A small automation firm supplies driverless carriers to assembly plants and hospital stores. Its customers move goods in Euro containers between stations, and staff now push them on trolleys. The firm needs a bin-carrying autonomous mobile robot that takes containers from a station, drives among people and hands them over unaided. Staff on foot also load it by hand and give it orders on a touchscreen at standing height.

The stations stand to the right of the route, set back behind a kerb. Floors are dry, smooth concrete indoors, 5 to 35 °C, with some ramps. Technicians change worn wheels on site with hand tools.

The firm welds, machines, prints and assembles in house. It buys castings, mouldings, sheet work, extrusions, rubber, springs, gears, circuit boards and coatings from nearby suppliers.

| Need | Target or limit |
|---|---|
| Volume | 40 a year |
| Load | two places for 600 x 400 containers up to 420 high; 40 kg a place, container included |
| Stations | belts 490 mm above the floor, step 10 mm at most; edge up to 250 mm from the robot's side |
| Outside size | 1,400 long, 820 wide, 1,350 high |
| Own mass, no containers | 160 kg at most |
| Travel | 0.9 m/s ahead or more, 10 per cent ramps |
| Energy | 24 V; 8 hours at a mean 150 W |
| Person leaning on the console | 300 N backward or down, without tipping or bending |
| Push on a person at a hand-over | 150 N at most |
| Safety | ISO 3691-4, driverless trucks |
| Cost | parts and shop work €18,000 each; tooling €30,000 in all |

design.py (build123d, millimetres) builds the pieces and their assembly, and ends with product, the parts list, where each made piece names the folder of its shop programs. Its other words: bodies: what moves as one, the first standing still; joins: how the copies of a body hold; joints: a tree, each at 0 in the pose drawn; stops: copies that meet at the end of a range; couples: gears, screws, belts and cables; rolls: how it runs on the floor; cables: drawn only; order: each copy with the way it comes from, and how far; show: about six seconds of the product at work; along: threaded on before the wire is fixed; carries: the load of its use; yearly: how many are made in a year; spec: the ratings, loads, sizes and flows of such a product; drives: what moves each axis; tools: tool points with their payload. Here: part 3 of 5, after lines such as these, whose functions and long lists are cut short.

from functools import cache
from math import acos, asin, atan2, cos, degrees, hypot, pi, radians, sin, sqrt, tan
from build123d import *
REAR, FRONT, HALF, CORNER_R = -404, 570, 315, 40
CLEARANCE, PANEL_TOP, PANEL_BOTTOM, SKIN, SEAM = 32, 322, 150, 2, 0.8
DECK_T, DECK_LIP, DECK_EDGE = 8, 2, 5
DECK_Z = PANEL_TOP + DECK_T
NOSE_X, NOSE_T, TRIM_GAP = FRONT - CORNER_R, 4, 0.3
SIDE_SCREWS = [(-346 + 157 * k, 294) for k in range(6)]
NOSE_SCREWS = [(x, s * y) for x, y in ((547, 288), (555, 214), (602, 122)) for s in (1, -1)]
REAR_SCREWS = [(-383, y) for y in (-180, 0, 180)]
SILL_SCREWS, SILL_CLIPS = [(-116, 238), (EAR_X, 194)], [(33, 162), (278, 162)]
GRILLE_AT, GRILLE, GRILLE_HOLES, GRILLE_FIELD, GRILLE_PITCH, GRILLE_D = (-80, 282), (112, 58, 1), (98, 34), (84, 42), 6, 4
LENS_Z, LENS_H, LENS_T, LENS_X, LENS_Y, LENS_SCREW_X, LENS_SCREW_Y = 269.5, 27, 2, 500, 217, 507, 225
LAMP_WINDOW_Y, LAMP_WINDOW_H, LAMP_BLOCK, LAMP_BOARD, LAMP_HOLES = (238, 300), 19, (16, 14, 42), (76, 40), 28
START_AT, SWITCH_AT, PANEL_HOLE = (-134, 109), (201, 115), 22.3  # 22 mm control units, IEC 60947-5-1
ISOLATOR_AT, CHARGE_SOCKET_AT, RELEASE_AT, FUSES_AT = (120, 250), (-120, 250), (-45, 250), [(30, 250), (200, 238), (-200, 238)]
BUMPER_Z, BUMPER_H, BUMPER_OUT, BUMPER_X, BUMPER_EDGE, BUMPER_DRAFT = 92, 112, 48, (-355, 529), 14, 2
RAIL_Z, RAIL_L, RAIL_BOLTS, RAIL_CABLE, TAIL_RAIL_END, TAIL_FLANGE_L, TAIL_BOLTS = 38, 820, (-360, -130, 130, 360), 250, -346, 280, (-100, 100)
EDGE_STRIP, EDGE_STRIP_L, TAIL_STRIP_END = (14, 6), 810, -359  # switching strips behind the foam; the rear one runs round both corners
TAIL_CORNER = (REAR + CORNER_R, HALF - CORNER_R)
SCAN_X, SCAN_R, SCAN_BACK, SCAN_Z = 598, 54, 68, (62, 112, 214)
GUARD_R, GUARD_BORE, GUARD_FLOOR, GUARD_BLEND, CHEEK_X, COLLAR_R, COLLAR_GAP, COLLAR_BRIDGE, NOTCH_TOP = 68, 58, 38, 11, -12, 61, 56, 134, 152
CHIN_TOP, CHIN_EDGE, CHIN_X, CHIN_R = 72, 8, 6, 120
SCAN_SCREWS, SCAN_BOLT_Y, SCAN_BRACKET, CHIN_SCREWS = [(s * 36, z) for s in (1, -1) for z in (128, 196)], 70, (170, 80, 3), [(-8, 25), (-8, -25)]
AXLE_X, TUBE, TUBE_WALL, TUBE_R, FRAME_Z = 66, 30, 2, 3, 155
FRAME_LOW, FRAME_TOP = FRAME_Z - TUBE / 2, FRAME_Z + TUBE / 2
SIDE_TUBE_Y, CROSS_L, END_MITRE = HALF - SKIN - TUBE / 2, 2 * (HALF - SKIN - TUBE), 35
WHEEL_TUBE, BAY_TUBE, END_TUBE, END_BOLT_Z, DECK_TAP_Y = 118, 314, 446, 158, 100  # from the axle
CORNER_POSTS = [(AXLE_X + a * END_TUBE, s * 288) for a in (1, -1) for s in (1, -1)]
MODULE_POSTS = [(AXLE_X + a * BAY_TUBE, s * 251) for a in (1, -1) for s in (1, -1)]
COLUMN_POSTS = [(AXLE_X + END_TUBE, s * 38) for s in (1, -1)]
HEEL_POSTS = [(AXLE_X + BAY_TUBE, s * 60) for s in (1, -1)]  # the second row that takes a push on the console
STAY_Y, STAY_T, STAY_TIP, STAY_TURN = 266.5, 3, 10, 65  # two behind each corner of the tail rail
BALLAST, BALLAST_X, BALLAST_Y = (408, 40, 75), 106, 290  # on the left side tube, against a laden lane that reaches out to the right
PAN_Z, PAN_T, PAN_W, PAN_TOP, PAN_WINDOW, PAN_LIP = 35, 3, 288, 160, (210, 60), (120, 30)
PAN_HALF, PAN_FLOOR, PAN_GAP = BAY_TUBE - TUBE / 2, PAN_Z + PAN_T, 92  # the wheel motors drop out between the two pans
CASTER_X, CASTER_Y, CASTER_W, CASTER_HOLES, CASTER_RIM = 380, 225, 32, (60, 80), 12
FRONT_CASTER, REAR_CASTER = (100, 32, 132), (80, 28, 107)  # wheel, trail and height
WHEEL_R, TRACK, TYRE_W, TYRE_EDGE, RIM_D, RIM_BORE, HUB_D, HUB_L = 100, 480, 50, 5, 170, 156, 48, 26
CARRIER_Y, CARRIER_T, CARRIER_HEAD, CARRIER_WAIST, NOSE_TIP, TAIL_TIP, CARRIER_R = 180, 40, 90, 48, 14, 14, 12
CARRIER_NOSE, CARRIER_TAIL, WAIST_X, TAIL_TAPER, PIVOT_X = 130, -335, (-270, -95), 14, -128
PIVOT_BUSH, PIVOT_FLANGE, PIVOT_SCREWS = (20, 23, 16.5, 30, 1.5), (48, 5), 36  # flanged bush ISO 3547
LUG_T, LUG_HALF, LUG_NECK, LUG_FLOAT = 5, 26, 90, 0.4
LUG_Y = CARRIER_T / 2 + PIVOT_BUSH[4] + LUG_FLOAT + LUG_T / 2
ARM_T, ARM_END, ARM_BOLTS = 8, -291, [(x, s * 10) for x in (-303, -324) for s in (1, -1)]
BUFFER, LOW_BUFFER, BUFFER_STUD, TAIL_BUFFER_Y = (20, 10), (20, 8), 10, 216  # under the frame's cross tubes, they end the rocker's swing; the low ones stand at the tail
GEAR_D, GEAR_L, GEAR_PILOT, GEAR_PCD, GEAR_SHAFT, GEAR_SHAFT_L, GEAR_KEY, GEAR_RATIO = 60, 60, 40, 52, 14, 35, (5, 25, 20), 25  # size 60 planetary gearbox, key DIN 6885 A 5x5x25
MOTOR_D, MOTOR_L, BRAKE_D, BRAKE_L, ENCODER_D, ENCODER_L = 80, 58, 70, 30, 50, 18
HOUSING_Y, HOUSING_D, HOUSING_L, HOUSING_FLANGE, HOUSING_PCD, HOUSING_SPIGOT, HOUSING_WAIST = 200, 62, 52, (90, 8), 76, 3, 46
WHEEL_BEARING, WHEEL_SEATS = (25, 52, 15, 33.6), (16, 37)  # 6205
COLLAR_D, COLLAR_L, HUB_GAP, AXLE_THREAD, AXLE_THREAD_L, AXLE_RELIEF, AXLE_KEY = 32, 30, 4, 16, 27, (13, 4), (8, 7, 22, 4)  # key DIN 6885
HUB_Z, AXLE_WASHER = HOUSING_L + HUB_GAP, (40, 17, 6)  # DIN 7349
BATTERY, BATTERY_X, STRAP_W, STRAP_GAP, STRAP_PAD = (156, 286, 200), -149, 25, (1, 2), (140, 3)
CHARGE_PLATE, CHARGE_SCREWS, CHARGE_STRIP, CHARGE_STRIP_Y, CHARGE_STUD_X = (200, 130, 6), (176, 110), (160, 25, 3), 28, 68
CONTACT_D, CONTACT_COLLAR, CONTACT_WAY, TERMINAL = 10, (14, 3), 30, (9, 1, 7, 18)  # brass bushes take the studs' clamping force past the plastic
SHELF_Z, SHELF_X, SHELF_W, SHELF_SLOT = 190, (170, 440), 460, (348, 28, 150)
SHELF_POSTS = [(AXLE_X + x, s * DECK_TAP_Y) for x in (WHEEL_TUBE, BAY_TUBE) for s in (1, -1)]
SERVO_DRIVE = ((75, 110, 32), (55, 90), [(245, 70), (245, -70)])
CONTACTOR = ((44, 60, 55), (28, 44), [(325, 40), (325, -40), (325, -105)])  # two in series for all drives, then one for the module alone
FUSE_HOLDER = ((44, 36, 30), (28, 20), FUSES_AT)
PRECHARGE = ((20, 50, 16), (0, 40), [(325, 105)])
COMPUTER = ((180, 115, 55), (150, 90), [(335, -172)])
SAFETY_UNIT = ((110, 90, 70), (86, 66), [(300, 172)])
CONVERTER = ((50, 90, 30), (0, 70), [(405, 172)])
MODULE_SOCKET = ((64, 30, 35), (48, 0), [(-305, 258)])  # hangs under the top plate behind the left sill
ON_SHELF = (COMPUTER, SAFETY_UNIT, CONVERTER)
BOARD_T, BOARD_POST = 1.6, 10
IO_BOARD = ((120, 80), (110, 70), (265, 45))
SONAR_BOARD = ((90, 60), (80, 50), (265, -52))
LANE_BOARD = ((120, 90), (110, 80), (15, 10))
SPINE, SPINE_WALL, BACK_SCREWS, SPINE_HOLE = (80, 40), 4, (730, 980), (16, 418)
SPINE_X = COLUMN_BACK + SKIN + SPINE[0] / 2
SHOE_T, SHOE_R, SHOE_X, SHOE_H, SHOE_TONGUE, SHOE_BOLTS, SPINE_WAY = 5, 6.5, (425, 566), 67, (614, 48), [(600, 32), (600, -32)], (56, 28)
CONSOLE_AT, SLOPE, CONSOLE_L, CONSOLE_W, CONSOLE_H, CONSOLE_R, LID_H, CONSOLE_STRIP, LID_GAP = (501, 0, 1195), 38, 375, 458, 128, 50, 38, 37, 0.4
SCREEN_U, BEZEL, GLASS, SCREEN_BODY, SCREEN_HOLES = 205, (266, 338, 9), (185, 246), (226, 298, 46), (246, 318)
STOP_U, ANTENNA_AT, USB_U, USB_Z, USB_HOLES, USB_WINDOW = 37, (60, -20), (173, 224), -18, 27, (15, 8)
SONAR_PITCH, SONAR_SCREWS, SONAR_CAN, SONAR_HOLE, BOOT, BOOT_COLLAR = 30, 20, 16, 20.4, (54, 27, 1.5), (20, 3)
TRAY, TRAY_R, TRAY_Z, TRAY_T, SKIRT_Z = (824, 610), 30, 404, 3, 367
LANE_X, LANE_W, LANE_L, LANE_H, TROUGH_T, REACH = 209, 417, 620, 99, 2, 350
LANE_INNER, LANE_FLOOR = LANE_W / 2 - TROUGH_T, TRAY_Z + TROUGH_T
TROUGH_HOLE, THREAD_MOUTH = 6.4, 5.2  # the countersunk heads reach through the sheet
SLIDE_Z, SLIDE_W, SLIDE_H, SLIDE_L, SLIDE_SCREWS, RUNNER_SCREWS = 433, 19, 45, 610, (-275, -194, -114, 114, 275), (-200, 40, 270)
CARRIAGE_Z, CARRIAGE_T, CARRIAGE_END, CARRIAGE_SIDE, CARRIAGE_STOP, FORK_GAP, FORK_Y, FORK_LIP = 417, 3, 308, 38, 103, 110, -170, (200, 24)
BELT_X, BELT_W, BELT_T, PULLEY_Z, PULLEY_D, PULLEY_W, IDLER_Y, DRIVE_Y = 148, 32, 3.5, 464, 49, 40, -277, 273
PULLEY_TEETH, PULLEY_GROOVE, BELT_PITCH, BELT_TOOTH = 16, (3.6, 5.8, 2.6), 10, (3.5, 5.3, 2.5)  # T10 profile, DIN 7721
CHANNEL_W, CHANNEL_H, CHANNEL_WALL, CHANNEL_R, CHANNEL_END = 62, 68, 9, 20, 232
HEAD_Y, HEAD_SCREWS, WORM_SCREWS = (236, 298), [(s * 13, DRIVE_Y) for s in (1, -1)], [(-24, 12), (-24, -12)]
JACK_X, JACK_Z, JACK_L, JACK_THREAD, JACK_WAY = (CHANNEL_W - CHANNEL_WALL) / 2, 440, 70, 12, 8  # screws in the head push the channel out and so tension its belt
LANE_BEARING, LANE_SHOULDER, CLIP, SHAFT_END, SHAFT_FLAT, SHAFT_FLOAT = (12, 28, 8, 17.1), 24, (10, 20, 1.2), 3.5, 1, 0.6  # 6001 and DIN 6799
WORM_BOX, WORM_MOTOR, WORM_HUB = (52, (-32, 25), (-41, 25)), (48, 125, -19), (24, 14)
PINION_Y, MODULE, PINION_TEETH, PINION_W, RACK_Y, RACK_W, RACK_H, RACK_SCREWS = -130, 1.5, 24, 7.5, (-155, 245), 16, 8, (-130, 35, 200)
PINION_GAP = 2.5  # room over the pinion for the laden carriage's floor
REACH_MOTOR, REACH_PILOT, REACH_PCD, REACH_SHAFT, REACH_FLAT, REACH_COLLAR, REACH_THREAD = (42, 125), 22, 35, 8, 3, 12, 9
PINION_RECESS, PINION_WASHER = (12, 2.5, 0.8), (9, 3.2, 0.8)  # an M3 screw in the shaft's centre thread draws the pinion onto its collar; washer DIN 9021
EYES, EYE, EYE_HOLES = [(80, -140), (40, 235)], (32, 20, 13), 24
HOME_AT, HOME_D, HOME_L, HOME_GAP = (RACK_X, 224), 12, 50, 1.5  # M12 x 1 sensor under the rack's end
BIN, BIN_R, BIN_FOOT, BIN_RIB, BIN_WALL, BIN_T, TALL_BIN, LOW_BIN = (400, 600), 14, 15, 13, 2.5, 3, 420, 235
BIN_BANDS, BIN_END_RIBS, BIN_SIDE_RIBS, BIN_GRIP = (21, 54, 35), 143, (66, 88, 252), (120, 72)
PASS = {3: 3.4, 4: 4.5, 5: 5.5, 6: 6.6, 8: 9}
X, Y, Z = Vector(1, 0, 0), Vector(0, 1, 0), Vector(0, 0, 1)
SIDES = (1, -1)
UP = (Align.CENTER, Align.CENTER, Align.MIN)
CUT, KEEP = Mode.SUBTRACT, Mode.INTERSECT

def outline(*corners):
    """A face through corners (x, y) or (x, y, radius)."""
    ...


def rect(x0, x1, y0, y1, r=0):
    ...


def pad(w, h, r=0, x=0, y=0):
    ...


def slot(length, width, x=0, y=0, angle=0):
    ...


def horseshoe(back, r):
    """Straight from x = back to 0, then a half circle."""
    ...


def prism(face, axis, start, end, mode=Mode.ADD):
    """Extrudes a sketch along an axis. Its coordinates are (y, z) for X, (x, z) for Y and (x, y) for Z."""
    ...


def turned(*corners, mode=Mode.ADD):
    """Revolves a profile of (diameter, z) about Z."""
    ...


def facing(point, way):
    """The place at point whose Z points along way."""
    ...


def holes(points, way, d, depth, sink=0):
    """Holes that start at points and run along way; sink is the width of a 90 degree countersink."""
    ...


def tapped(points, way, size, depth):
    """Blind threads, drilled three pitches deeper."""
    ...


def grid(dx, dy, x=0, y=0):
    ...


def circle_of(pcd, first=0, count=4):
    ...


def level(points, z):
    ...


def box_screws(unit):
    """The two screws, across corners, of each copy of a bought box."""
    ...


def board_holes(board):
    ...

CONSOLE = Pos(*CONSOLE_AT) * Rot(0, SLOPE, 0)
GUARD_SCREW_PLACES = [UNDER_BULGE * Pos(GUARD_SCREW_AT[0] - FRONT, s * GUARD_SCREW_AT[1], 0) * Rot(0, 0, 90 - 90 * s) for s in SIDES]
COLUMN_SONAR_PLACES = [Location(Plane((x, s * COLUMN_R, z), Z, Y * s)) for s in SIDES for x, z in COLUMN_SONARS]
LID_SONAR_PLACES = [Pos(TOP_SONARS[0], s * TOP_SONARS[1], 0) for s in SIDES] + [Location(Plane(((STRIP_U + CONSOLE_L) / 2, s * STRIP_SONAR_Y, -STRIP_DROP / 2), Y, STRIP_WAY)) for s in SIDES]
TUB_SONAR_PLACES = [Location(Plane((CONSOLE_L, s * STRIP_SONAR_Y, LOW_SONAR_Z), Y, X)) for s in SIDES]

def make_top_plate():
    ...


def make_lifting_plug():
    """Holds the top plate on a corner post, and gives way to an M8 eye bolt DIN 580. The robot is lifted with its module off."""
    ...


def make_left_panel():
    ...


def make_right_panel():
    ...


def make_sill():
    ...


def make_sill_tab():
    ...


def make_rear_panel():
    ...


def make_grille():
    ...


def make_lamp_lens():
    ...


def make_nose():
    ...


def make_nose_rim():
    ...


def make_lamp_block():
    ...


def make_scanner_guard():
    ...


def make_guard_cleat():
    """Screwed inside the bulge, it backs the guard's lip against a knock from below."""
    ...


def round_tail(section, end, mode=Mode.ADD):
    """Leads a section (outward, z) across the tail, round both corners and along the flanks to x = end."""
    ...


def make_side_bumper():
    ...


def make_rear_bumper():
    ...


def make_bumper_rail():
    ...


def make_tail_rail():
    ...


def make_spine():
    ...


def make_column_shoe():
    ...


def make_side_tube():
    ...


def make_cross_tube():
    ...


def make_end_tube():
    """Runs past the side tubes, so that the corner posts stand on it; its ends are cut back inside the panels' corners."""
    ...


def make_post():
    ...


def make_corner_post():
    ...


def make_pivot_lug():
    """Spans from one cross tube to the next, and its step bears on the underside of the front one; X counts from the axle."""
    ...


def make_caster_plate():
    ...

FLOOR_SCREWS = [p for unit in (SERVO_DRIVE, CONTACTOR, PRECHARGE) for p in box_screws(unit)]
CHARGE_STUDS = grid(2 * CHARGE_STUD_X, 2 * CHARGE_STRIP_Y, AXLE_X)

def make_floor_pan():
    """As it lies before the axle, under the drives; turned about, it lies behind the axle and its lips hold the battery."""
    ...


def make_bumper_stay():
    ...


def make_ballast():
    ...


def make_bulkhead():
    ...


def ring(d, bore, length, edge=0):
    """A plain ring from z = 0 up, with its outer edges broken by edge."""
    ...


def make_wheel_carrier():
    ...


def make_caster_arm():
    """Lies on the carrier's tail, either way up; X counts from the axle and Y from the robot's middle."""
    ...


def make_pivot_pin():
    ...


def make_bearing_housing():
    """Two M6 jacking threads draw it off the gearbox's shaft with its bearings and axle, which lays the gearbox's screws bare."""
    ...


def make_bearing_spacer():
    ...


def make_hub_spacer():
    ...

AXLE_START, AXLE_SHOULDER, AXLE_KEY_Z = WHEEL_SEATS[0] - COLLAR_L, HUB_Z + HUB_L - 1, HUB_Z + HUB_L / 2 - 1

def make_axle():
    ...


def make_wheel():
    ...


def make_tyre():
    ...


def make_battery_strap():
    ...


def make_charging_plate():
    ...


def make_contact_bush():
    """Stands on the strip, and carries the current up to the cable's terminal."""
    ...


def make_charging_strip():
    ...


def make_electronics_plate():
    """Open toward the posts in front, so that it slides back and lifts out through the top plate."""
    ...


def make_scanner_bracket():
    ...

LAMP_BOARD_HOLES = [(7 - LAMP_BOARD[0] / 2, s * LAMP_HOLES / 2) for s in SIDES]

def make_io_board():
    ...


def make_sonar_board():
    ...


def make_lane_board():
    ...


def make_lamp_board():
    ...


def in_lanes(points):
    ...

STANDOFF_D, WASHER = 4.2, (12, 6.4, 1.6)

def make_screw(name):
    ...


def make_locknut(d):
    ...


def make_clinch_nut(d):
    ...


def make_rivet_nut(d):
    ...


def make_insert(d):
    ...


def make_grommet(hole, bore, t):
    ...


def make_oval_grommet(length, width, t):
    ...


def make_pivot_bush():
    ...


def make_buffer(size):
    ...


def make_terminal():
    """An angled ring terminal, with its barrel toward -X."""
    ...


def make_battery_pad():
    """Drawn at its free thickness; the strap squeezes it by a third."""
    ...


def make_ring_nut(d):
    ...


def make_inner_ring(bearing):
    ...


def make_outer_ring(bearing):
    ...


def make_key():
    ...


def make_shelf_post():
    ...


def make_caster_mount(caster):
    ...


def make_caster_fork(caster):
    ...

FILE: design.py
def make_caster_wheel(caster):
    d, w = caster[0], CASTER_W / 2
    with BuildPart() as part:
        turned((12.1, -w - 2.9), (28, -w - 2.9), (28, -w), (d, -w, 5), (d, w, 5), (28, w), (28, w + 2.9), (12.1, w + 2.9))
    return part.part


# The gearmotor's parts stand on the gearbox's face, with the shaft along +Z.
MOTOR_FACE = -GEAR_L
BRAKE_FACE = MOTOR_FACE - MOTOR_L
ENCODER_FACE = BRAKE_FACE - BRAKE_L


def make_wheel_gearbox():
    with BuildPart() as part:
        turned((10.1, MOTOR_FACE), (GEAR_D, MOTOR_FACE), (GEAR_D, 0), (GEAR_PILOT, 0), (GEAR_PILOT, 3), (GEAR_SHAFT + 0.1, 3), (GEAR_SHAFT + 0.1, -16), (40.2, -16), (40.2, -30.2), (10.1, -30.2))
        holes(level(circle_of(GEAR_PCD), 0), -Z, 5, 12)
    return part.part


def make_gearbox_output():
    with BuildPart() as part:
        turned((0, -30.1), (40, -30.1), (40, -16.1), (GEAR_SHAFT, -16.1), (GEAR_SHAFT, GEAR_SHAFT_L - 1), (GEAR_SHAFT - 2, GEAR_SHAFT_L), (0, GEAR_SHAFT_L))
        prism(slot(GEAR_KEY[1], GEAR_KEY[0], 0, GEAR_KEY[2], 90), Y, 0, GEAR_SHAFT / 2 + 2)
    return part.part


def make_wheel_stator():
    with BuildPart() as part:
        turned((10.1, BRAKE_FACE), (MOTOR_D, BRAKE_FACE, 3), (MOTOR_D, MOTOR_FACE, 3), (10.1, MOTOR_FACE), (10.1, MOTOR_FACE - 8), (47, MOTOR_FACE - 8), (47, BRAKE_FACE + 8), (10.1, BRAKE_FACE + 8))
        prism(pad(26, 30, 3, 0, (MOTOR_FACE + BRAKE_FACE) / 2), Y, MOTOR_D / 2 - 4, MOTOR_D / 2 + 12)
    return part.part


def make_wheel_rotor():
    z0, z1, end = BRAKE_FACE + 8.1, MOTOR_FACE - 8.1, ENCODER_FACE - ENCODER_L + 4
    with BuildPart() as part:
        turned((0, end), (10, end), (10, ENCODER_FACE + 7), (52, ENCODER_FACE + 7), (52, ENCODER_FACE + 11), (10, ENCODER_FACE + 11), (10, z0), (46, z0), (46, z1), (10, z1), (10, -30.6), (0, -30.6))
    return part.part


def make_wheel_brake():
    with BuildPart() as part:
        turned((10.4, ENCODER_FACE), (BRAKE_D, ENCODER_FACE, 2), (BRAKE_D, BRAKE_FACE), (10.4, BRAKE_FACE), (10.4, ENCODER_FACE + 11.2), (54, ENCODER_FACE + 11.2), (54, ENCODER_FACE + 6.8), (10.4, ENCODER_FACE + 6.8))
        prism(pad(8, 6, 1, 0, BRAKE_FACE - 10), Y, BRAKE_D / 2 - 2, BRAKE_D / 2 + 8)
    return part.part


def make_wheel_encoder():
    end = ENCODER_FACE - ENCODER_L
    with BuildPart() as part:
        turned((0, end), (ENCODER_D, end, 3), (ENCODER_D, ENCODER_FACE), (10.4, ENCODER_FACE), (10.4, end + 3), (0, end + 3))
        prism(pad(14, 10, 1, 0, end + ENCODER_L / 2), Y, ENCODER_D / 2 - 2, ENCODER_D / 2 + 8)
    return part.part


def bought_box(unit, sockets, fins=0):
    """A housing on z = 0 with two M4 threads under it, and its sockets (x, y, width, length) on top."""
    (w, h, high), (dx, dy), _ = unit
    with BuildPart() as part:
        prism(pad(w, h, 3), Z, 0, high)
        for k in range(fins):
            prism(pad(5, h, 0, 10 * k - w / 2 + 12), Z, high - 10, high, CUT)
        for x, y, a, b in sockets:
            prism(pad(a, b, 1, x, y), Z, high, high + SOCKET_H)
        holes([(s * dx / 2, s * dy / 2, 0) for s in SIDES], Z, 4, 8)
    return part.part


def make_fuse_holder():
    """Its cap stands out through the panel."""
    with BuildPart() as part:
        add(bought_box(FUSE_HOLDER, [(-12, 0, 12, 14), (12, 0, 12, 14)]))
        turned((0, -14), (22, -14, 2), (22, 0), (0, 0))
    return part.part


SOCKET_H = 8
POLES = [(-45, 40), (45, 40)]


def make_battery():
    w, h, high = BATTERY
    with BuildPart() as part:
        prism(pad(w, h, 6), Z, 0, high)
        with Locations(*level(POLES, high)):
            Cylinder(9, SOCKET_H, align=UP)
        for x, y in POLES:
            prism(pad(20, 44, 2, x, -y), Z, high, high + SOCKET_H)
    return part.part


def make_scanner_body():
    with BuildPart() as part:
        prism(horseshoe(-SCAN_BACK, SCAN_R), Z, *SCAN_Z[1:])
        prism(pad(24, 40, 3, -40), Z, SCAN_Z[2], SCAN_Z[2] + SOCKET_H)
        holes([(-SCAN_BACK, y, z) for y, z in SCAN_SCREWS], X, 5, 10)
    return part.part


def make_scanner_hood():
    low, high, _ = SCAN_Z
    with BuildPart() as part:
        turned((0, low), (2 * SCAN_R + 4, low, 3), (2 * SCAN_R + 4, CHIN_TOP + 2), (2 * SCAN_R - 4, CHIN_TOP + 4), (2 * SCAN_R - 16, high), (0, high))
    return part.part


def make_sonar():
    w, h, t = BOOT
    with BuildPart() as part:
        prism(pad(w, h, 2), Z, -t - 9, -t)
        with Locations(*[(s * SONAR_PITCH / 2, 0, -t) for s in SIDES]):
            Cylinder(SONAR_CAN / 2, t + SKIN + 0.5, align=UP)
        holes([(0, s * SONAR_SCREWS / 2, -t) for s in SIDES], -Z, 3, 7)
    return part.part


def make_touchscreen():
    (w, h, t), (a, b, deep) = BEZEL, SCREEN_BODY
    with BuildPart() as part:
        prism(pad(w, h, 5), Z, 0, t)
        chamfer(part.edges().group_by(Axis.Z)[-1], 2)
        prism(pad(a, b, 3), Z, -deep, 0)
        prism(pad(GLASS[0] + 2, GLASS[1] + 2), Z, t - 3, t, CUT)
        holes(level(grid(*SCREEN_HOLES), 0), Z, 4, t - 1.5)
    return part.part


def make_touch_glass():
    with BuildPart() as part:
        prism(pad(*GLASS), Z, BEZEL[2] - 3, BEZEL[2] - 0.5)
    return part.part


def panel_unit(*head, d=22, deep=36):
    """A control unit for a round hole: its head's profile stands on z = 0, its threaded body hangs under it."""
    with BuildPart() as part:
        turned((0, -deep), (d - 3, -deep), (d - 3, -14), (d, -14), (d, 0), *head)
    return part.part


def make_stop_button():
    return panel_unit((29, 0), (29, 9), (26, 11), (0, 11), deep=50)


def make_stop_head():
    with BuildPart() as part:
        turned((0, 11), (28, 11), (29, 26), (37, 30), (37, 41, 3), (20, 44), (0, 44))
    return part.part


def make_start_button():
    return panel_unit((30, 0), (30, 1), (26, 3), (22, 3), (22, 1), (18, 1), (18, 2.5), (0, 2.5))


def make_main_switch():
    with BuildPart() as part:
        add(panel_unit((0, 0)))
        prism(pad(33, 24, 3), Z, 0, 2)
        prism(outline((-12, 2), (12, 2), (12, 7), (0, 4), (-12, 3)), Y, -8, 8)
    return part.part


def make_antenna():
    return panel_unit((23, 0), (23, 8), (21, 38, 4), (0, 38), d=12, deep=20)


def make_isolator():
    with BuildPart() as part:
        prism(pad(56, 56, 6), Z, -45, 0)
        turned((0, 0), (22, 0), (22, 10), (0, 10))
        prism(pad(20, 6, 2), Z, 10, 24)
    return part.part


def make_charge_socket():
    return panel_unit((32, 0), (32, 6), (18, 6), (18, -6), (0, -6))


def make_brake_release():
    with BuildPart() as part:
        add(panel_unit((29, 0), (29, 9), (26, 11), (0, 11)))
        prism(pad(2, 8), Z, 5, 11, CUT)
    return part.part


def make_usb_socket():
    with BuildPart() as part:
        prism(pad(USB_HOLES + 10, 12, 4), Z, -9, 0)
        prism(pad(18, 10, 2), Z, -26, 0)
        prism(pad(USB_WINDOW[0] - 0.6, USB_WINDOW[1] - 0.6, 1), Z, 0, SKIN)
        prism(pad(12.5, 5), Z, -7, SKIN, CUT)
        holes([(s * USB_HOLES / 2, 0, 0) for s in SIDES], -Z, 3, 7)
    return part.part


def behind_grille(fans):
    """A twin fan or a speaker on z = 0, under the grille's four screws."""
    with BuildPart() as part:
        prism(pad(GRILLE[0] - 4, GRILLE_HOLES[1] + 10, 3), Z, -12, 0)
        if fans:
            for x in (-21, 21):
                holes([(x, 0, 0)], -Z, 38, 12)
                with Locations((x, 0, -11)):
                    Cylinder(9, 10, align=UP)
                    for a in (0, 60, 120):
                        Box(39, 4, 8, rotation=(0, 0, a), align=UP)
        else:
            prism(slot(80, 38), Z, -5, 0, CUT)
            turned((0, -34), (36, -34), (36, -12), (0, -12))
        holes(level(grid(*GRILLE_HOLES), 0), -Z, 3, 8)
    return part.part


def make_side_strip():
    with BuildPart() as part:
        prism(pad(EDGE_STRIP_L, EDGE_STRIP[0], 3), Z, 0, EDGE_STRIP[1])
    return part.part


def make_rear_strip():
    wide, thick = EDGE_STRIP
    with BuildPart() as part:
        round_tail(rect(0, thick, -wide / 2, wide / 2), TAIL_STRIP_END)
    return part.part


def make_slide_rail():
    """The fixed member; x = 0 lies on the trough's wall."""
    h = SLIDE_H / 2
    with BuildPart() as part:
        prism(rect(-13, 0, -h, h, 2), Y, -SLIDE_L / 2, SLIDE_L / 2)
        prism(rect(-11, -4.5, 3 - h, h - 3), Y, -SLIDE_L / 2, SLIDE_L / 2, CUT)
        prism(rect(-13, -4.5, 9 - h, h - 9), Y, -SLIDE_L / 2, SLIDE_L / 2, CUT)
        holes([(0, s * y, 0) for y in {abs(y) for y in SLIDE_SCREWS} for s in SIDES], -X, 4, 4.5, THREAD_MOUTH)
    return part.part

def make_slide_runner():
    h = SLIDE_H / 2
    with BuildPart() as part:
        prism(rect(-SLIDE_W, -13.5, 2 - h, h - 2, 1), Y, -SLIDE_L / 2, SLIDE_L / 2)
        prism(rect(-14, -6.6, 9.5 - h, h - 9.5), Y, -SLIDE_L / 2, SLIDE_L / 2)
        prism(rect(-10.95, -6.6, 3.05 - h, h - 3.05), Y, -SLIDE_L / 2, SLIDE_L / 2)
        for s in SIDES:
            prism(pad(5, 4, 1, -10.5, s * 9), Y, -SLIDE_L / 2, SLIDE_L / 2, CUT)
        holes([(-SLIDE_W, s * y, 3) for y in RUNNER_SCREWS for s in SIDES], X, 4, 7)
    return part.part


def make_belt():
    (tip, root, high), r, span, turn = BELT_TOOTH, PULLEY_D / 2, DRIVE_Y - IDLER_Y, 360 / PULLEY_TEETH
    tooth = outline((-root / 2, r + 1), (-root / 2, r), (-tip / 2, r - high), (tip / 2, r - high), (root / 2, r), (root / 2, r + 1))
    with BuildSketch(mode=Mode.PRIVATE) as face:
        for d, mode in ((PULLEY_D + 2 * BELT_T, Mode.ADD), (PULLEY_D, CUT)):
            add(slot(span + d, d, (DRIVE_Y + IDLER_Y) / 2), mode=mode)
        with Locations(*[Pos(IDLER_Y + (k + 0.5) * BELT_PITCH, 0) * Rot(0, 0, a) for k in range(span // BELT_PITCH - 1) for a in (0, 180)],
                       *[Pos(IDLER_Y, 0) * Rot(0, 0, (k + 0.5) * turn) for k in range(PULLEY_TEETH // 2)]):
            add(tooth)
    with BuildPart() as part:
        prism(face.sketch, X, -BELT_W / 2, BELT_W / 2)
    return part.part


def make_belt_motor():
    """The worm box lies from x = 0 toward -X, about the cross shaft."""
    (w, ys, zs), (d, length, drop) = WORM_BOX, WORM_MOTOR
    with BuildPart() as part:
        prism(rect(*ys, *zs, 5), X, -w, 0)
        with Locations(facing((-w / 2, ys[0], drop), -Y)):
            Cylinder(d / 2, length, align=UP)
        holes([(0, 0, 0)], -X, 20.1, w)
        holes([(-10, 0, 0)], -X, 36.2, 20)
        holes([(0, y, z) for y, z in WORM_SCREWS], -X, PASS[4], w)
    return part.part


def make_worm_wheel():
    w, (hub, length) = WORM_BOX[0], WORM_HUB
    with BuildPart() as part:
        turned((12.02, -1), (20, -1), (20, -10.1), (36, -10.1), (36, -29.9), (20, -29.9), (20, -w - 0.5), (hub, -w - 0.5), (hub, -w - length), (12.02, -w - length))
        holes([(0, hub / 2, -w - length / 2)], -Y, 5, hub / 2)
    return part.part


def make_reach_motor():
    d, length = REACH_MOTOR
    with BuildPart() as part:
        turned((0, -length), (d - 6, -length, 2), (d - 6, 25 - length), (d, 25 - length), (d, 0), (REACH_PILOT, 0), (REACH_PILOT, 2), (REACH_COLLAR + 0.1, 2),
               (REACH_COLLAR + 0.1, -10), (24.2, -10), (24.2, -18.2), (0, -18.2))
        holes(level(circle_of(REACH_PCD, 45), 0), -Z, 4, 8, THREAD_MOUTH)
    return part.part


PINION_Z = CARRIAGE_Z - PINION_GAP - PINION_W
PINION_SEAT = PINION_Z + PINION_W - PINION_RECESS[1]
REACH_END = PINION_SEAT - TRAY_Z - 0.3


def make_reach_shaft():
    collar = PINION_Z - TRAY_Z
    with BuildPart() as part:
        turned((0, -18.1), (24, -18.1), (24, -10.1), (REACH_COLLAR, -10.1), (REACH_COLLAR, collar), (REACH_SHAFT, collar), (REACH_SHAFT, REACH_END - 0.3), (REACH_SHAFT - 0.6, REACH_END), (0, REACH_END))
        prism(rect(REACH_FLAT, REACH_SHAFT, -REACH_SHAFT, REACH_SHAFT), Z, collar, REACH_END, CUT)
        tapped([(0, 0, REACH_END)], -Z, 3, REACH_THREAD)
    return part.part


def make_bin_sensor():
    w, h, high = EYE
    with BuildPart() as part:
        prism(pad(w, h, 2), Z, 0, high)
        prism(pad(12, 14, 2), Z, high, high + 2)
        holes([(s * EYE_HOLES / 2, 0, 0) for s in SIDES], Z, PASS[3], high)
    return part.part


HOME_Z = CARRIAGE_Z - RACK_H - HOME_GAP


def make_home_switch():
    with BuildPart() as part:
        turned((0, -HOME_L), (HOME_D - 2, -HOME_L), (HOME_D - 2, 10 - HOME_L), (HOME_D, 10 - HOME_L), (HOME_D, -0.5), (HOME_D - 1, 0), (0, 0))
    return part.part


def make_bin(high):
    """A Euro container 600 x 400 with its ribs, grips and stacking foot."""
    (w, length), (upper, lower, base), (grip, post), t, tall = BIN, BIN_BANDS, BIN_GRIP, BIN_T, high == TALL_BIN
    x, y = w / 2 - BIN_RIB, length / 2 - BIN_RIB
    band = high - lower
    with BuildPart() as part:
        prism(pad(2 * x - 6, 2 * y - 6, 3), Z, 0, BIN_FOOT)
        prism(pad(2 * x, 2 * y, 5), Z, BIN_FOOT, high)
        for z in (BIN_FOOT, band - t, high - upper - t, high - t) + (BIN_FOOT + base,) * tall:
            prism(pad(w, length, BIN_R), Z, z, z + t)
        if not tall:
            prism(pad(w - 2 * BIN_R, length), Z, BIN_FOOT + base, BIN_FOOT + base + t)
        prism(pad(t, length - 1), Z, high - upper, high)
        for s in SIDES:
            prism(pad(t, length - 1, 0, s * BIN_END_RIBS), Z, BIN_FOOT, high)
            prism(pad(t, length - 1, 0, s * post), Z, band, high - upper)
            prism(pad(w - 1, t, 0, 0, s * (BIN_SIDE_RIBS[0] + BIN_SIDE_RIBS[1]) / 2), Z, band, high - upper)
            for at in BIN_SIDE_RIBS:
                prism(pad(w - 1, t, 0, 0, s * at), Z, BIN_FOOT, high - upper if at == BIN_SIDE_RIBS[2] else band)
        with Locations(*[Pos(a * x, b * y, BIN_FOOT) * Rot(0, 0, 45 * a * b) for a in SIDES for b in SIDES]):
            Box(22, t, high - BIN_FOOT, align=UP)
        if tall:
            low = BIN_FOOT + base
            for s in SIDES:
                prism(rect(s * (BIN_END_RIBS - 22), s * BIN_END_RIBS, low, band), Y, -y - 2, y + 2)
                for a, b in ((BIN_SIDE_RIBS[1], BIN_SIDE_RIBS[1] + 20), (BIN_SIDE_RIBS[2] - 20, BIN_SIDE_RIBS[2])):
                    prism(rect(s * a, s * b, low, band), X, -x - 2, x + 2)
                prism(pad(5, 8, 2, s * 98, band - 72), Y, -y - 3, y + 3)
            for drop in (32, 115):
                prism(slot(200, 5, 0, band - drop), Y, -y - 3, y + 3)
        prism(pad(2 * (x - BIN_WALL), 2 * (y - BIN_WALL), 3), Z, BIN_FOOT + t, high, CUT)
        prism(pad(2 * (x - BIN_WALL) - 6, 2 * (y - BIN_WALL) - 6, 3), Z, t, BIN_FOOT + t, CUT)
        prism(rect(-grip / 2, grip / 2, band, high - upper - t), Y, -length, length, CUT)
        with Locations(*[facing((k * 24, s * (y + BIN_RIB / 2 - 1.25), high - upper + 4), Y) for k in (-1, 0, 1) for s in SIDES]):
            Cylinder(12, BIN_RIB + 1.5)
    return part.part


# Every screw that has no locknut is set with medium threadlocker, but for those in plastics.
SCREWS = {
    "Caster screw": "ISO4762 M8x12", "Arm bolt": "ISO7380 M8x20", "Pivot screw": "ISO4762 M5x10", "Gearbox screw": "ISO4762 M5x20", "Housing screw": "ISO4762 M6x20",
    "Charging plate screw": "ISO10642 M4x12", "Charging stud": "ISO10642 M4x20", "Floor screw": "ISO7380 M4x8", "Box screw": "ISO7380 M4x8", "Shelf screw": "ISO7380 M4x8",
    "Strap screw": "ISO7380 M4x10", "Fuse screw": "ISO7380 M4x8", "Board screw": "ISO7380 M3x6", "Scanner screw": "ISO7380 M5x10", "Scanner bolt": "ISO4762 M6x16", "Bumper bolt": "ISO4762 M6x16",
    "Cover screw": "ISO10642 M5x16", "Sill screw": "ISO7380 M4x6", "Sill foot screw": "ISO7380 M3x8", "Grille screw": "ISO7380 M3x10", "Lens screw": "ISO7380 M3x6",
    "Lens nose screw": "TAPPING 2.9x16", "Lamp screw": "TAPPING 2.9x9.5", "Rear panel bolt": "ISO7380 M6x20", "Chin screw": "ISO10642 M4x12", "Post bolt": "ISO4762 M8x30",
    "Shoe bolt": "ISO4762 M8x16", "Column screw": "ISO7380 M5x8", "Foot screw": "ISO4762 M4x16", "Console bolt": "ISO7380 M6x16", "Console screw": "ISO7380 M4x6",
    "Screen screw": "ISO7380 M4x8", "Sonar screw": "ISO7380 M3x8", "USB screw": "ISO7380 M3x8", "Lane screw": "ISO7380 M6x12", "Slide screw": "ISO10642 M4x8",
    "Runner screw": "ISO7380 M4x8", "Guide screw": "ISO10642 M4x16", "Channel screw": "ISO7380 M6x12", "Tension screw": f"ISO4762 M4x{JACK_L}", "Worm screw": "ISO4762 M4x60",
    "Pulley set screw": "ISO4026 M5x12", "Worm set screw": "ISO4026 M5x6", "Rack screw": "ISO7380 M4x10", "Sensor screw": "ISO4762 M3x16", "Reach motor screw": "ISO10642 M4x8",
    "Deck screw": "ISO10642 M8x25", "Module bolt": "ISO4762 M8x16", "Back screw": "ISO7380 M4x6", "Head bolt": "ISO7380 M6x12", "Chain screw": "ISO7380 M3x6",
    "Nip screw": "TAPPING 2.9x9.5", "Guard screw": "TAPPING 2.9x9.5", "Connector screw": "ISO10642 M4x14", "Tub screw": "ISO7380 M4x10",
    "Trough screw": "ISO7380 M6x10", "Pinion screw": "ISO7380 M3x8",
}

UNITS = [Pos(AXLE_X, 0, 0) * Rot(0, 0, a) for a in (0, 180)]
LANES = [Pos(s * LANE_X, 0, 0) for s in SIDES]
ROCKERS = [Pos(AXLE_X, s * CARRIER_Y, WHEEL_R) * Rot(90 - 90 * s, 0, 0) for s in SIDES]
CASTERS, CASTER_KINDS = grid(2 * CASTER_X, 2 * CASTER_Y, AXLE_X), [FRONT_CASTER] * 2 + [REAR_CASTER] * 2
NOSE_BUFFER, TAIL_BUFFER = (WHEEL_TUBE, CARRIER_Y, WHEEL_R + NOSE_TIP / 2), (-BAY_TUBE, TAIL_BUFFER_Y, REAR_CASTER[2] + ARM_T)
LAMP_X = FRONT - NOSE_T - LAMP_BLOCK[0]
PULLEY_PLACES = lambda y: [Location(Plane((s * BELT_X, y, PULLEY_Z), Y, X)) for s in SIDES]


def at(points, way):
    return [facing(p, way) for p in points]


def axial(y):
    """On a wheel's axis, y from the robot's middle; Z points outward, Y up."""
    return [unit * Location(Plane((0, y, WHEEL_R), -X, Y)) for unit in UNITS]


def each(outer, inner):
    return [a * b for a in outer for b in inner]


def flanks(points, y):
    """Places on both sides of the body, y from its middle, that face outward."""
    return [facing((x, s * y, z), Y * s) for s in SIDES for x, z in points]


def walls(points, x, way=1):
    """Places on both walls of a lane, x from its middle."""
    return [facing((s * x, y, z), X * (s * way)) for s in SIDES for y, z in points]


if __name__ == "__main__":
    screw = {name: make_screw(size) for name, size in SCREWS.items()}
    sonars = COLUMN_SONAR_PLACES + each([CONSOLE], LID_SONAR_PLACES + TUB_SONAR_PLACES)
    inside = Pos(0, 0, -SKIN)
    cross_tubes = [AXLE_X + x for x in (-BAY_TUBE, -WHEEL_TUBE, WHEEL_TUBE, BAY_TUBE)]
    fuse_holder = make_fuse_holder()
    fuses = [Location(Plane((REAR + SKIN, *p), Y, X)) for p in FUSES_AT]
    seats = each(LANES, each(PULLEY_PLACES(IDLER_Y) + PULLEY_PLACES(DRIVE_Y), [Pos(0, 0, -CHANNEL_W / 2), Pos(0, 0, CHANNEL_W / 2 - LANE_BEARING[2])]))
    wheel_seats = each(axial(HOUSING_Y), [Pos(0, 0, z) for z in WHEEL_SEATS])
    slides = each(LANES, [Pos(0, 0, SLIDE_Z) * Rot(0, 0, a) * Pos(LANE_INNER, 0, 0) for a in (0, 180)])
    cross = Location(Plane((0, DRIVE_Y, PULLEY_Z), Y, X))
    pivots = each(ROCKERS, [Location(Plane((PIVOT_X, LUG_Y + LUG_T / 2, 0), Z, Y))])
    bumper_bolts = [(AXLE_X + x, s * SIDE_TUBE_Y) for s in SIDES for x in RAIL_BOLTS] + [(AXLE_X - END_TUBE, y) for y in TAIL_BOLTS]
    panel_screws = [(x, s * y) for s in SIDES for x, y in SIDE_SCREWS] + REAR_SCREWS
    contact_top = PAN_Z + CONTACT_COLLAR[1]
    charge_z = PAN_Z - CHARGE_PLATE[2]
    shelf_boards, lane_boards = board_holes(IO_BOARD) + board_holes(SONAR_BOARD), in_lanes(board_holes(LANE_BOARD))
    grilles = [Location(Plane((GRILLE_AT[0], s * HALF, GRILLE_AT[1]), X, Y * s)) for s in SIDES]
    lamps = [Location(Plane((LAMP_X - BOARD_T, s * LENS_SCREW_Y, LENS_Z), Y * s, X)) * Pos(-LAMP_BOARD_HOLES[0][0], 0, 0) for s in SIDES]
    usb = [CONSOLE * Location(Plane((u, SKIN - CONSOLE_W / 2, USB_Z), X, -Y)) for u in USB_U]
    stop, antenna = CONSOLE * Pos(STOP_U, 0, 0), CONSOLE * facing((0, *ANTENNA_AT), -X)
    start, switch = (Location(Plane((FRONT, *p), Z, X)) for p in (START_AT, SWITCH_AT))
    isolator, charge_socket, release = facing((REAR + SKIN, *ISOLATOR_AT), -X), facing((REAR, *CHARGE_SOCKET_AT), -X), facing((REAR, *RELEASE_AT), -X)
    head = CONSOLE * Pos(0, 0, -CONSOLE_H)
    side_tube, cross_tube, end_tube, post, caster_plate, bulkhead = make_side_tube(), make_cross_tube(), make_end_tube(), make_post(), make_caster_plate(), make_bulkhead()
    tall_bin = make_bin(TALL_BIN)

    def copies(piece, places):
        return [place * piece for place in places]

    def boxes(unit, z, sockets, fins=0):
        return copies(bought_box(unit, sockets, fins), [Pos(x, y, z) for x, y in unit[2]])

    assembly = Compound(children=[
        *copies(side_tube, each(UNITS, [Pos(0, SIDE_TUBE_Y, FRAME_Z)])),  # Side tube
        *copies(cross_tube, [Pos(x, 0, FRAME_Z) for x in cross_tubes]),  # Cross tube
        *copies(end_tube, each(UNITS, [Pos(END_TUBE, 0, FRAME_Z)])),  # End tube
        *copies(post, [Pos(x, y, FRAME_TOP) for x, y in MODULE_POSTS + COLUMN_POSTS + HEEL_POSTS]),  # Post
        *copies(make_corner_post(), [Pos(x, y, FRAME_TOP) for x, y in CORNER_POSTS]),  # Corner post
        *copies(make_bumper_stay(), [Pos(0, s * STAY_Y, 0) for s in SIDES] + [Pos(TAIL_CORNER[0], s * TAIL_CORNER[1], 0) * Rot(0, 0, -s * STAY_TURN) * Pos(-TAIL_CORNER[0], 0, 0) for s in SIDES]),  # Bumper stay
        *copies(caster_plate, [Pos(x, y, FRONT_CASTER[2]) for x, y in CASTERS[:2]]),  # Caster plate
        *copies(make_pivot_lug(), [Pos(AXLE_X, s * CARRIER_Y + a * LUG_Y, 0) for s in SIDES for a in SIDES]),  # Pivot lug
        *copies(make_floor_pan(), each(UNITS, [Pos(-AXLE_X, 0, 0)])),  # Floor pan
        *copies(bulkhead, [Pos(AXLE_X + s * (WHEEL_TUBE + (TUBE + PAN_T) / 2), 0, 0) for s in SIDES]),  # Bulkhead
        Pos(BALLAST_X, BALLAST_Y, FRAME_TOP) * make_ballast(),  # Ballast-1
        *copies(make_caster_mount(FRONT_CASTER), [Pos(x, y, 0) for x, y in CASTERS[:2]]),  # Caster mount
        *copies(make_caster_fork(FRONT_CASTER), [Pos(x, y, 0) for x, y in CASTERS[:2]]),  # Caster fork
        *copies(make_caster_wheel(FRONT_CASTER), at([(x - FRONT_CASTER[1], y, FRONT_CASTER[0] / 2) for x, y in CASTERS[:2]], Y)),  # Caster wheel
        *copies(make_caster_mount(REAR_CASTER), [Pos(x, y, 0) for x, y in CASTERS[2:]]),  # Rear caster mount
        *copies(make_caster_fork(REAR_CASTER), [Pos(x, y, 0) for x, y in CASTERS[2:]]),  # Rear caster fork
        *copies(make_caster_wheel(REAR_CASTER), at([(x - REAR_CASTER[1], y, REAR_CASTER[0] / 2) for x, y in CASTERS[2:]], Y)),  # Rear caster wheel
        *copies(screw["Caster screw"], at([(*p, caster[2] - 4) for c, caster in zip(CASTERS, CASTER_KINDS) for p in grid(*CASTER_HOLES, *c)], -Z)),  # Caster screw

        *copies(make_wheel_carrier(), ROCKERS),  # Wheel carrier
        *copies(make_pivot_bush(), each(ROCKERS, [facing((PIVOT_X, s * CARRIER_T / 2, 0), Y * s) for s in SIDES])),  # Pivot bush
        *copies(make_pivot_pin(), pivots),  # Pivot pin
        *copies(screw["Pivot screw"], each(pivots, [Pos(s * PIVOT_SCREWS / 2, 0, PIVOT_FLANGE[1]) for s in SIDES])),  # Pivot screw
        *copies(make_caster_arm(), [Pos(AXLE_X, 0, REAR_CASTER[2] + ARM_T / 2) * Rot(a, 0, 0) for a in (0, 180)]),  # Caster arm
        *copies(screw["Arm bolt"], at([(AXLE_X + x, s * CARRIER_Y + y, TAIL_BUFFER[2]) for s in SIDES for x, y in ARM_BOLTS], Z)),  # Arm bolt
        *copies(make_buffer(BUFFER), [Pos(AXLE_X + NOSE_BUFFER[0], s * NOSE_BUFFER[1], NOSE_BUFFER[2]) for s in SIDES]),  # Buffer
        *copies(make_buffer(LOW_BUFFER), [Pos(AXLE_X + TAIL_BUFFER[0], s * TAIL_BUFFER[1], TAIL_BUFFER[2]) for s in SIDES]),  # Tail buffer
        *copies(make_wheel_gearbox(), axial(CARRIER_Y)),  # Wheel gearbox
        *copies(make_gearbox_output(), axial(CARRIER_Y)),  # Gearbox output
        *copies(make_wheel_stator(), axial(CARRIER_Y)),  # Wheel stator
        *copies(make_wheel_rotor(), axial(CARRIER_Y)),  # Wheel rotor
        *copies(make_wheel_brake(), axial(CARRIER_Y)),  # Wheel brake
        *copies(make_wheel_encoder(), axial(CARRIER_Y)),  # Wheel encoder
        *copies(screw["Gearbox screw"], each(axial(CARRIER_Y + CARRIER_T / 4), at(level(circle_of(GEAR_PCD), 0), Z))),  # Gearbox screw
        *copies(make_bearing_housing(), axial(HOUSING_Y)),  # Bearing housing
        *copies(screw["Housing screw"], each(axial(HOUSING_Y + HOUSING_FLANGE[1]), at(level(circle_of(HOUSING_PCD, 45), 0), Z))),  # Housing screw
        *copies(make_outer_ring(WHEEL_BEARING), wheel_seats),  # Wheel bearing outer
        *copies(make_inner_ring(WHEEL_BEARING), wheel_seats),  # Wheel bearing inner
        *copies(make_bearing_spacer(), axial(HOUSING_Y + WHEEL_SEATS[0] + WHEEL_BEARING[2])),  # Bearing spacer
        *copies(make_axle(), axial(HOUSING_Y)),  # Axle
        *copies(make_hub_spacer(), axial(HOUSING_Y + HOUSING_L)),  # Hub spacer
        *copies(make_key(), each(axial(HOUSING_Y + AXLE_KEY_Z), [Pos(0, WHEEL_BEARING[0] / 2 - AXLE_KEY[3], 0)])),  # Wheel key
        *copies(make_wheel(), axial(HOUSING_Y)),  # Wheel
        *copies(make_tyre(), axial(HOUSING_Y)),  # Tyre
        *copies(ring(*AXLE_WASHER), axial(HOUSING_Y + HUB_Z + HUB_L)),  # Axle washer
        *copies(make_locknut(16), axial(HOUSING_Y + HUB_Z + HUB_L + AXLE_WASHER[2])),  # Axle nut

        Pos(AXLE_X, 0, PAN_Z) * Rot(180, 0, 0) * make_charging_plate(),  # Charging plate-1
        *copies(make_charging_strip(), [Pos(AXLE_X, s * CHARGE_STRIP_Y, charge_z) * Rot(180, 0, 0) for s in SIDES]),  # Charging strip
        *copies(screw["Charging stud"], at(level(CHARGE_STUDS, charge_z - CHARGE_STRIP[2]), -Z)),  # Charging stud
        *copies(make_contact_bush(), [Pos(x, y, charge_z) for x, y in CHARGE_STUDS]),  # Contact bush
        *copies(make_terminal(), [Pos(x, y, contact_top) for x, y in CHARGE_STUDS[2:]]),  # Ring terminal
        *copies(make_locknut(4), at(level(CHARGE_STUDS[:2], contact_top) + level(CHARGE_STUDS[2:], contact_top + TERMINAL[1]), Z)),  # Charging nut
        *copies(screw["Charging plate screw"], at(level(grid(*CHARGE_SCREWS, AXLE_X), charge_z), -Z)),  # Charging plate screw
        *copies(make_clinch_nut(4), at(level(grid(*CHARGE_SCREWS, AXLE_X), PAN_FLOOR), Z)),  # Pan nut
        *boxes(SERVO_DRIVE, PAN_FLOOR, [(-24, 0, 14, 90), (24, 0, 14, 90)]),  # Servo drive
        *boxes(CONTACTOR, PAN_FLOOR, [(0, -18, 14, 14), (0, 18, 14, 14), (14, 0, 8, 12)]),  # Contactor
        *boxes(PRECHARGE, PAN_FLOOR, [(0, -14, 8, 8), (0, 14, 8, 8)]),  # Precharge resistor
        *copies(screw["Floor screw"], at(level(FLOOR_SCREWS, PAN_Z), -Z)),  # Floor screw
        Pos(BATTERY_X, 0, PAN_FLOOR) * make_battery(),  # Battery-1
        *copies(make_battery_strap(), [Pos(BATTERY_X, s * DECK_TAP_Y, 0) for s in SIDES]),  # Battery strap
        *copies(make_battery_pad(), [Pos(BATTERY_X, s * DECK_TAP_Y, PAN_FLOOR + BATTERY[2] + STRAP_GAP[1]) for s in SIDES]),  # Battery pad
        *copies(make_rivet_nut(4), at([(x, s * DECK_TAP_Y, FRAME_TOP) for x in cross_tubes for s in SIDES], -Z)),  # Cross tube nut
        *copies(screw["Strap screw"], at([(AXLE_X - x, s * DECK_TAP_Y, FRAME_TOP + SKIN) for x in (BAY_TUBE, WHEEL_TUBE) for s in SIDES], Z)),  # Strap screw
        *copies(make_shelf_post(), at(level(SHELF_POSTS, FRAME_TOP), Z)),  # Shelf post
        Pos(0, 0, SHELF_Z) * make_electronics_plate(),  # Electronics plate-1
        Pos(SHELF_SLOT[0], 0, SHELF_Z) * Rot(0, 0, 90) * make_oval_grommet(*SHELF_SLOT[:0:-1], SKIN),  # Shelf grommet-1
        *copies(screw["Shelf screw"], at(level(SHELF_POSTS, SHELF_Z + SKIN), Z)),  # Shelf screw
        *boxes(COMPUTER, SHELF_Z + SKIN, [(68, 0, 24, 90)], 13),  # Computer
        *boxes(SAFETY_UNIT, SHELF_Z + SKIN, [(0, -34, 96, 12), (0, 34, 96, 12)]),  # Safety controller
        *boxes(CONVERTER, SHELF_Z + SKIN, [(0, -34, 30, 12), (0, 34, 30, 12)]),  # Converter
        *copies(screw["Box screw"], at(level([p for unit in ON_SHELF for p in box_screws(unit)], SHELF_Z), -Z)),  # Box screw
        *copies(ring(STANDOFF_D, 3, BOARD_POST), at(level(shelf_boards, SHELF_Z), Z) + at(level(lane_boards, TRAY_Z), -Z)),  # Board standoff
        Pos(*IO_BOARD[2], SHELF_Z + BOARD_POST) * make_io_board(),  # IO board-1
        Pos(*SONAR_BOARD[2], SHELF_Z + BOARD_POST) * make_sonar_board(),  # Sonar board-1
        *copies(make_lane_board(), each(LANES, [Pos(*LANE_BOARD[2], TRAY_Z - BOARD_POST) * Rot(180, 0, 0)])),  # Lane board
        *copies(screw["Board screw"], at(level(shelf_boards, SHELF_Z + BOARD_POST + BOARD_T), Z) + at(level(lane_boards, TRAY_Z - BOARD_POST - BOARD_T), -Z)),  # Board screw
        Pos(SCAN_X, 0, 0) * make_scanner_bracket(),  # Scanner bracket-1
        *copies(make_clinch_nut(4), at([(SCAN_X + x, y, GUARD_FLOOR + SCAN_BRACKET[2]) for x, y in CHIN_SCREWS], Z)),  # Chin nut
        Pos(SCAN_X, 0, 0) * make_scanner_body(),  # Scanner-1
        Pos(SCAN_X, 0, 0) * make_scanner_hood(),  # Scanner hood-1
        *copies(screw["Scanner screw"], at([(SCAN_X - SCAN_BACK - SCAN_BRACKET[2], y, z) for y, z in SCAN_SCREWS], -X)),  # Scanner screw
        *copies(screw["Scanner bolt"], at([(SCAN_X - SCAN_BACK, s * SCAN_BOLT_Y, END_BOLT_Z) for s in SIDES], X)),  # Scanner bolt
        *copies(make_rivet_nut(6), [facing((AXLE_X + a * (END_TUBE + TUBE / 2), s * SCAN_BOLT_Y, END_BOLT_Z), X * -a) for a in SIDES for s in SIDES]),  # End tube nut

        *copies(make_bumper_rail(), UNITS),  # Bumper rail
        make_tail_rail(),  # Tail rail-1
        *copies(make_side_strip(), [Location(Plane((AXLE_X, s * HALF, BUMPER_Z), X, Y * s)) for s in SIDES]),  # Side switching strip
        Pos(0, 0, BUMPER_Z) * make_rear_strip(),  # Rear switching strip-1
        *copies(make_side_bumper(), [Pos(0, s * HALF, BUMPER_Z) * Rot(90 - 90 * s, 0, 0) for s in SIDES]),  # Side bumper
        Pos(0, 0, BUMPER_Z) * make_rear_bumper(),  # Rear bumper-1
        *copies(screw["Bumper bolt"], at(level(bumper_bolts, FRAME_LOW - SKIN), -Z)),  # Bumper bolt
        *copies(make_rivet_nut(6), at(level(bumper_bolts, FRAME_LOW), Z)),  # Bumper nut

        Pos(0, 0, PANEL_TOP) * make_top_plate(),  # Top plate-1
        *copies(make_lifting_plug(), [Pos(x, y, DECK_Z) for x, y in CORNER_POSTS]),  # Lifting plug
        *copies(screw["Deck screw"], at(level(MODULE_POSTS + HEEL_POSTS, DECK_Z), Z)),  # Deck screw
        Pos(*MODULE_SOCKET[2][0], PANEL_TOP) * Rot(180, 0, 0) * bought_box(MODULE_SOCKET, [(0, 0, 56, 24)]),  # Module connector-1
        *copies(screw["Connector screw"], at(level(box_screws(MODULE_SOCKET), DECK_Z), Z)),  # Connector screw
        make_left_panel(),  # Left panel-1
        make_right_panel(),  # Right panel-1
        make_rear_panel(),  # Rear panel-1

        *copies(make_clinch_nut(5), at(level(panel_screws, PANEL_TOP - SKIN), -Z)),  # Panel nut
        *copies(screw["Cover screw"], at(level(panel_screws + NOSE_SCREWS, DECK_Z), Z)),  # Cover screw
        *copies(make_sill_tab(), [Location(Plane((x, s * (HALF - SKIN), z), X * -s, Y * s)) for s in SIDES for x, z in SILL_SCREWS]),  # Sill tab
        *copies(make_sill(), [Pos(0, s * (HALF - SKIN / 2), 0) for s in SIDES]),  # Sill
        *copies(screw["Sill screw"], flanks(SILL_SCREWS, HALF)),  # Sill screw
        *copies(screw["Sill foot screw"], flanks(SILL_CLIPS, HALF)),  # Sill foot screw
        *copies(make_rivet_nut(3), each(flanks(SILL_CLIPS, HALF - SKIN), [Rot(180, 0, 0)])),  # Sill nut
        *copies(make_grille(), grilles),  # Grille
        grilles[0] * inside * behind_grille(True),  # Fan-1
        grilles[1] * inside * behind_grille(False),  # Speaker-1
        *copies(screw["Grille screw"], flanks(grid(*GRILLE_HOLES, *GRILLE_AT), HALF + GRILLE[2])),  # Grille screw
        *copies(ring(12, PASS[6], AXLE_X - END_TUBE - TUBE / 2 - REAR - SKIN), at([(REAR + SKIN, s * SCAN_BOLT_Y, END_BOLT_Z) for s in SIDES], X)),  # Panel spacer
        *copies(screw["Rear panel bolt"], at([(REAR, s * SCAN_BOLT_Y, END_BOLT_Z) for s in SIDES], -X)),  # Rear panel bolt
        fuses[0] * fuse_holder,  # Main fuse-1
        fuses[1] * fuse_holder,  # Logic fuse-1
        fuses[2] * fuse_holder,  # Module fuse-1
        *copies(screw["Fuse screw"], at([(REAR, y, z) for y, z in box_screws(FUSE_HOLDER)], -X)),  # Fuse screw
        isolator * make_isolator(),  # Isolator-1
        charge_socket * make_charge_socket(),  # Charging socket-1
        release * make_brake_release(),  # Brake release-1
        make_nose(),  # Nose-1
        Pos(0, 0, PANEL_TOP) * make_nose_rim(),  # Nose rim-1
        *copies(make_insert(5), at(level(NOSE_SCREWS, PANEL_TOP), Z)),  # Rim insert
        *copies(make_lamp_block(), [Location(Plane((LAMP_X, s * LENS_SCREW_Y, LENS_Z), Z, X)) for s in SIDES]),  # Lamp block
        *copies(make_lamp_board(), lamps),  # Lamp board
        *copies(screw["Lamp screw"], each(lamps, at(level(LAMP_BOARD_HOLES, 0), -Z))),  # Lamp screw
        *copies(make_lamp_lens(), [Pos(0, 0, LENS_Z) * Rot(a, 0, 0) for a in (0, 180)]),  # Lamp lens
        *copies(screw["Lens screw"], flanks([(LENS_SCREW_X, LENS_Z)], HALF + LENS_T)),  # Lens screw
        *copies(make_clinch_nut(3), each(flanks([(LENS_SCREW_X, LENS_Z)], HALF - SKIN), [Rot(180, 0, 0)])),  # Lens nut
        *copies(screw["Lens nose screw"], at([(FRONT + LENS_T, s * LENS_SCREW_Y, LENS_Z) for s in SIDES], X)),  # Lens nose screw
        Pos(SCAN_X, 0, 0) * make_scanner_guard(),  # Scanner guard-1
        *copies(make_guard_cleat(), each(GUARD_SCREW_PLACES, [Pos(0, 0, NOSE_T)])),  # Guard cleat
        *copies(screw["Guard screw"], each(GUARD_SCREW_PLACES, [Rot(180, 0, 0)])),  # Guard screw
        *copies(screw["Chin screw"], at([(SCAN_X + x, y, CLEARANCE) for x, y in CHIN_SCREWS], -Z)),  # Chin screw
        start * make_start_button(),  # Start button-1
        switch * make_main_switch(),  # Main switch-1
        *copies(make_ring_nut(22), [start * Pos(0, 0, -NOSE_T - 4), switch * Pos(0, 0, -NOSE_T - 4), isolator * Pos(0, 0, SKIN), charge_socket * Pos(0, 0, -SKIN - 4), stop * Pos(0, 0, -SKIN - 4), release * Pos(0, 0, -SKIN - 4)]),  # Ring nut

        Pos(0, 0, DECK_Z) * make_column_shoe(),  # Column shoe-1
        make_spine(),  # Spine-1
        *copies(make_grommet(SPINE_HOLE[0], 11, SPINE_WALL), flanks([(SPINE_X, SPINE_HOLE[1])], SPINE[1] / 2 - SPINE_WALL)),  # Spine grommet
        Pos(SPINE_X, 0, DECK_Z + SHOE_T) * Rot(180, 0, 0) * make_oval_grommet(*SPINE_WAY, DECK_T + SHOE_T),  # Deck grommet-1
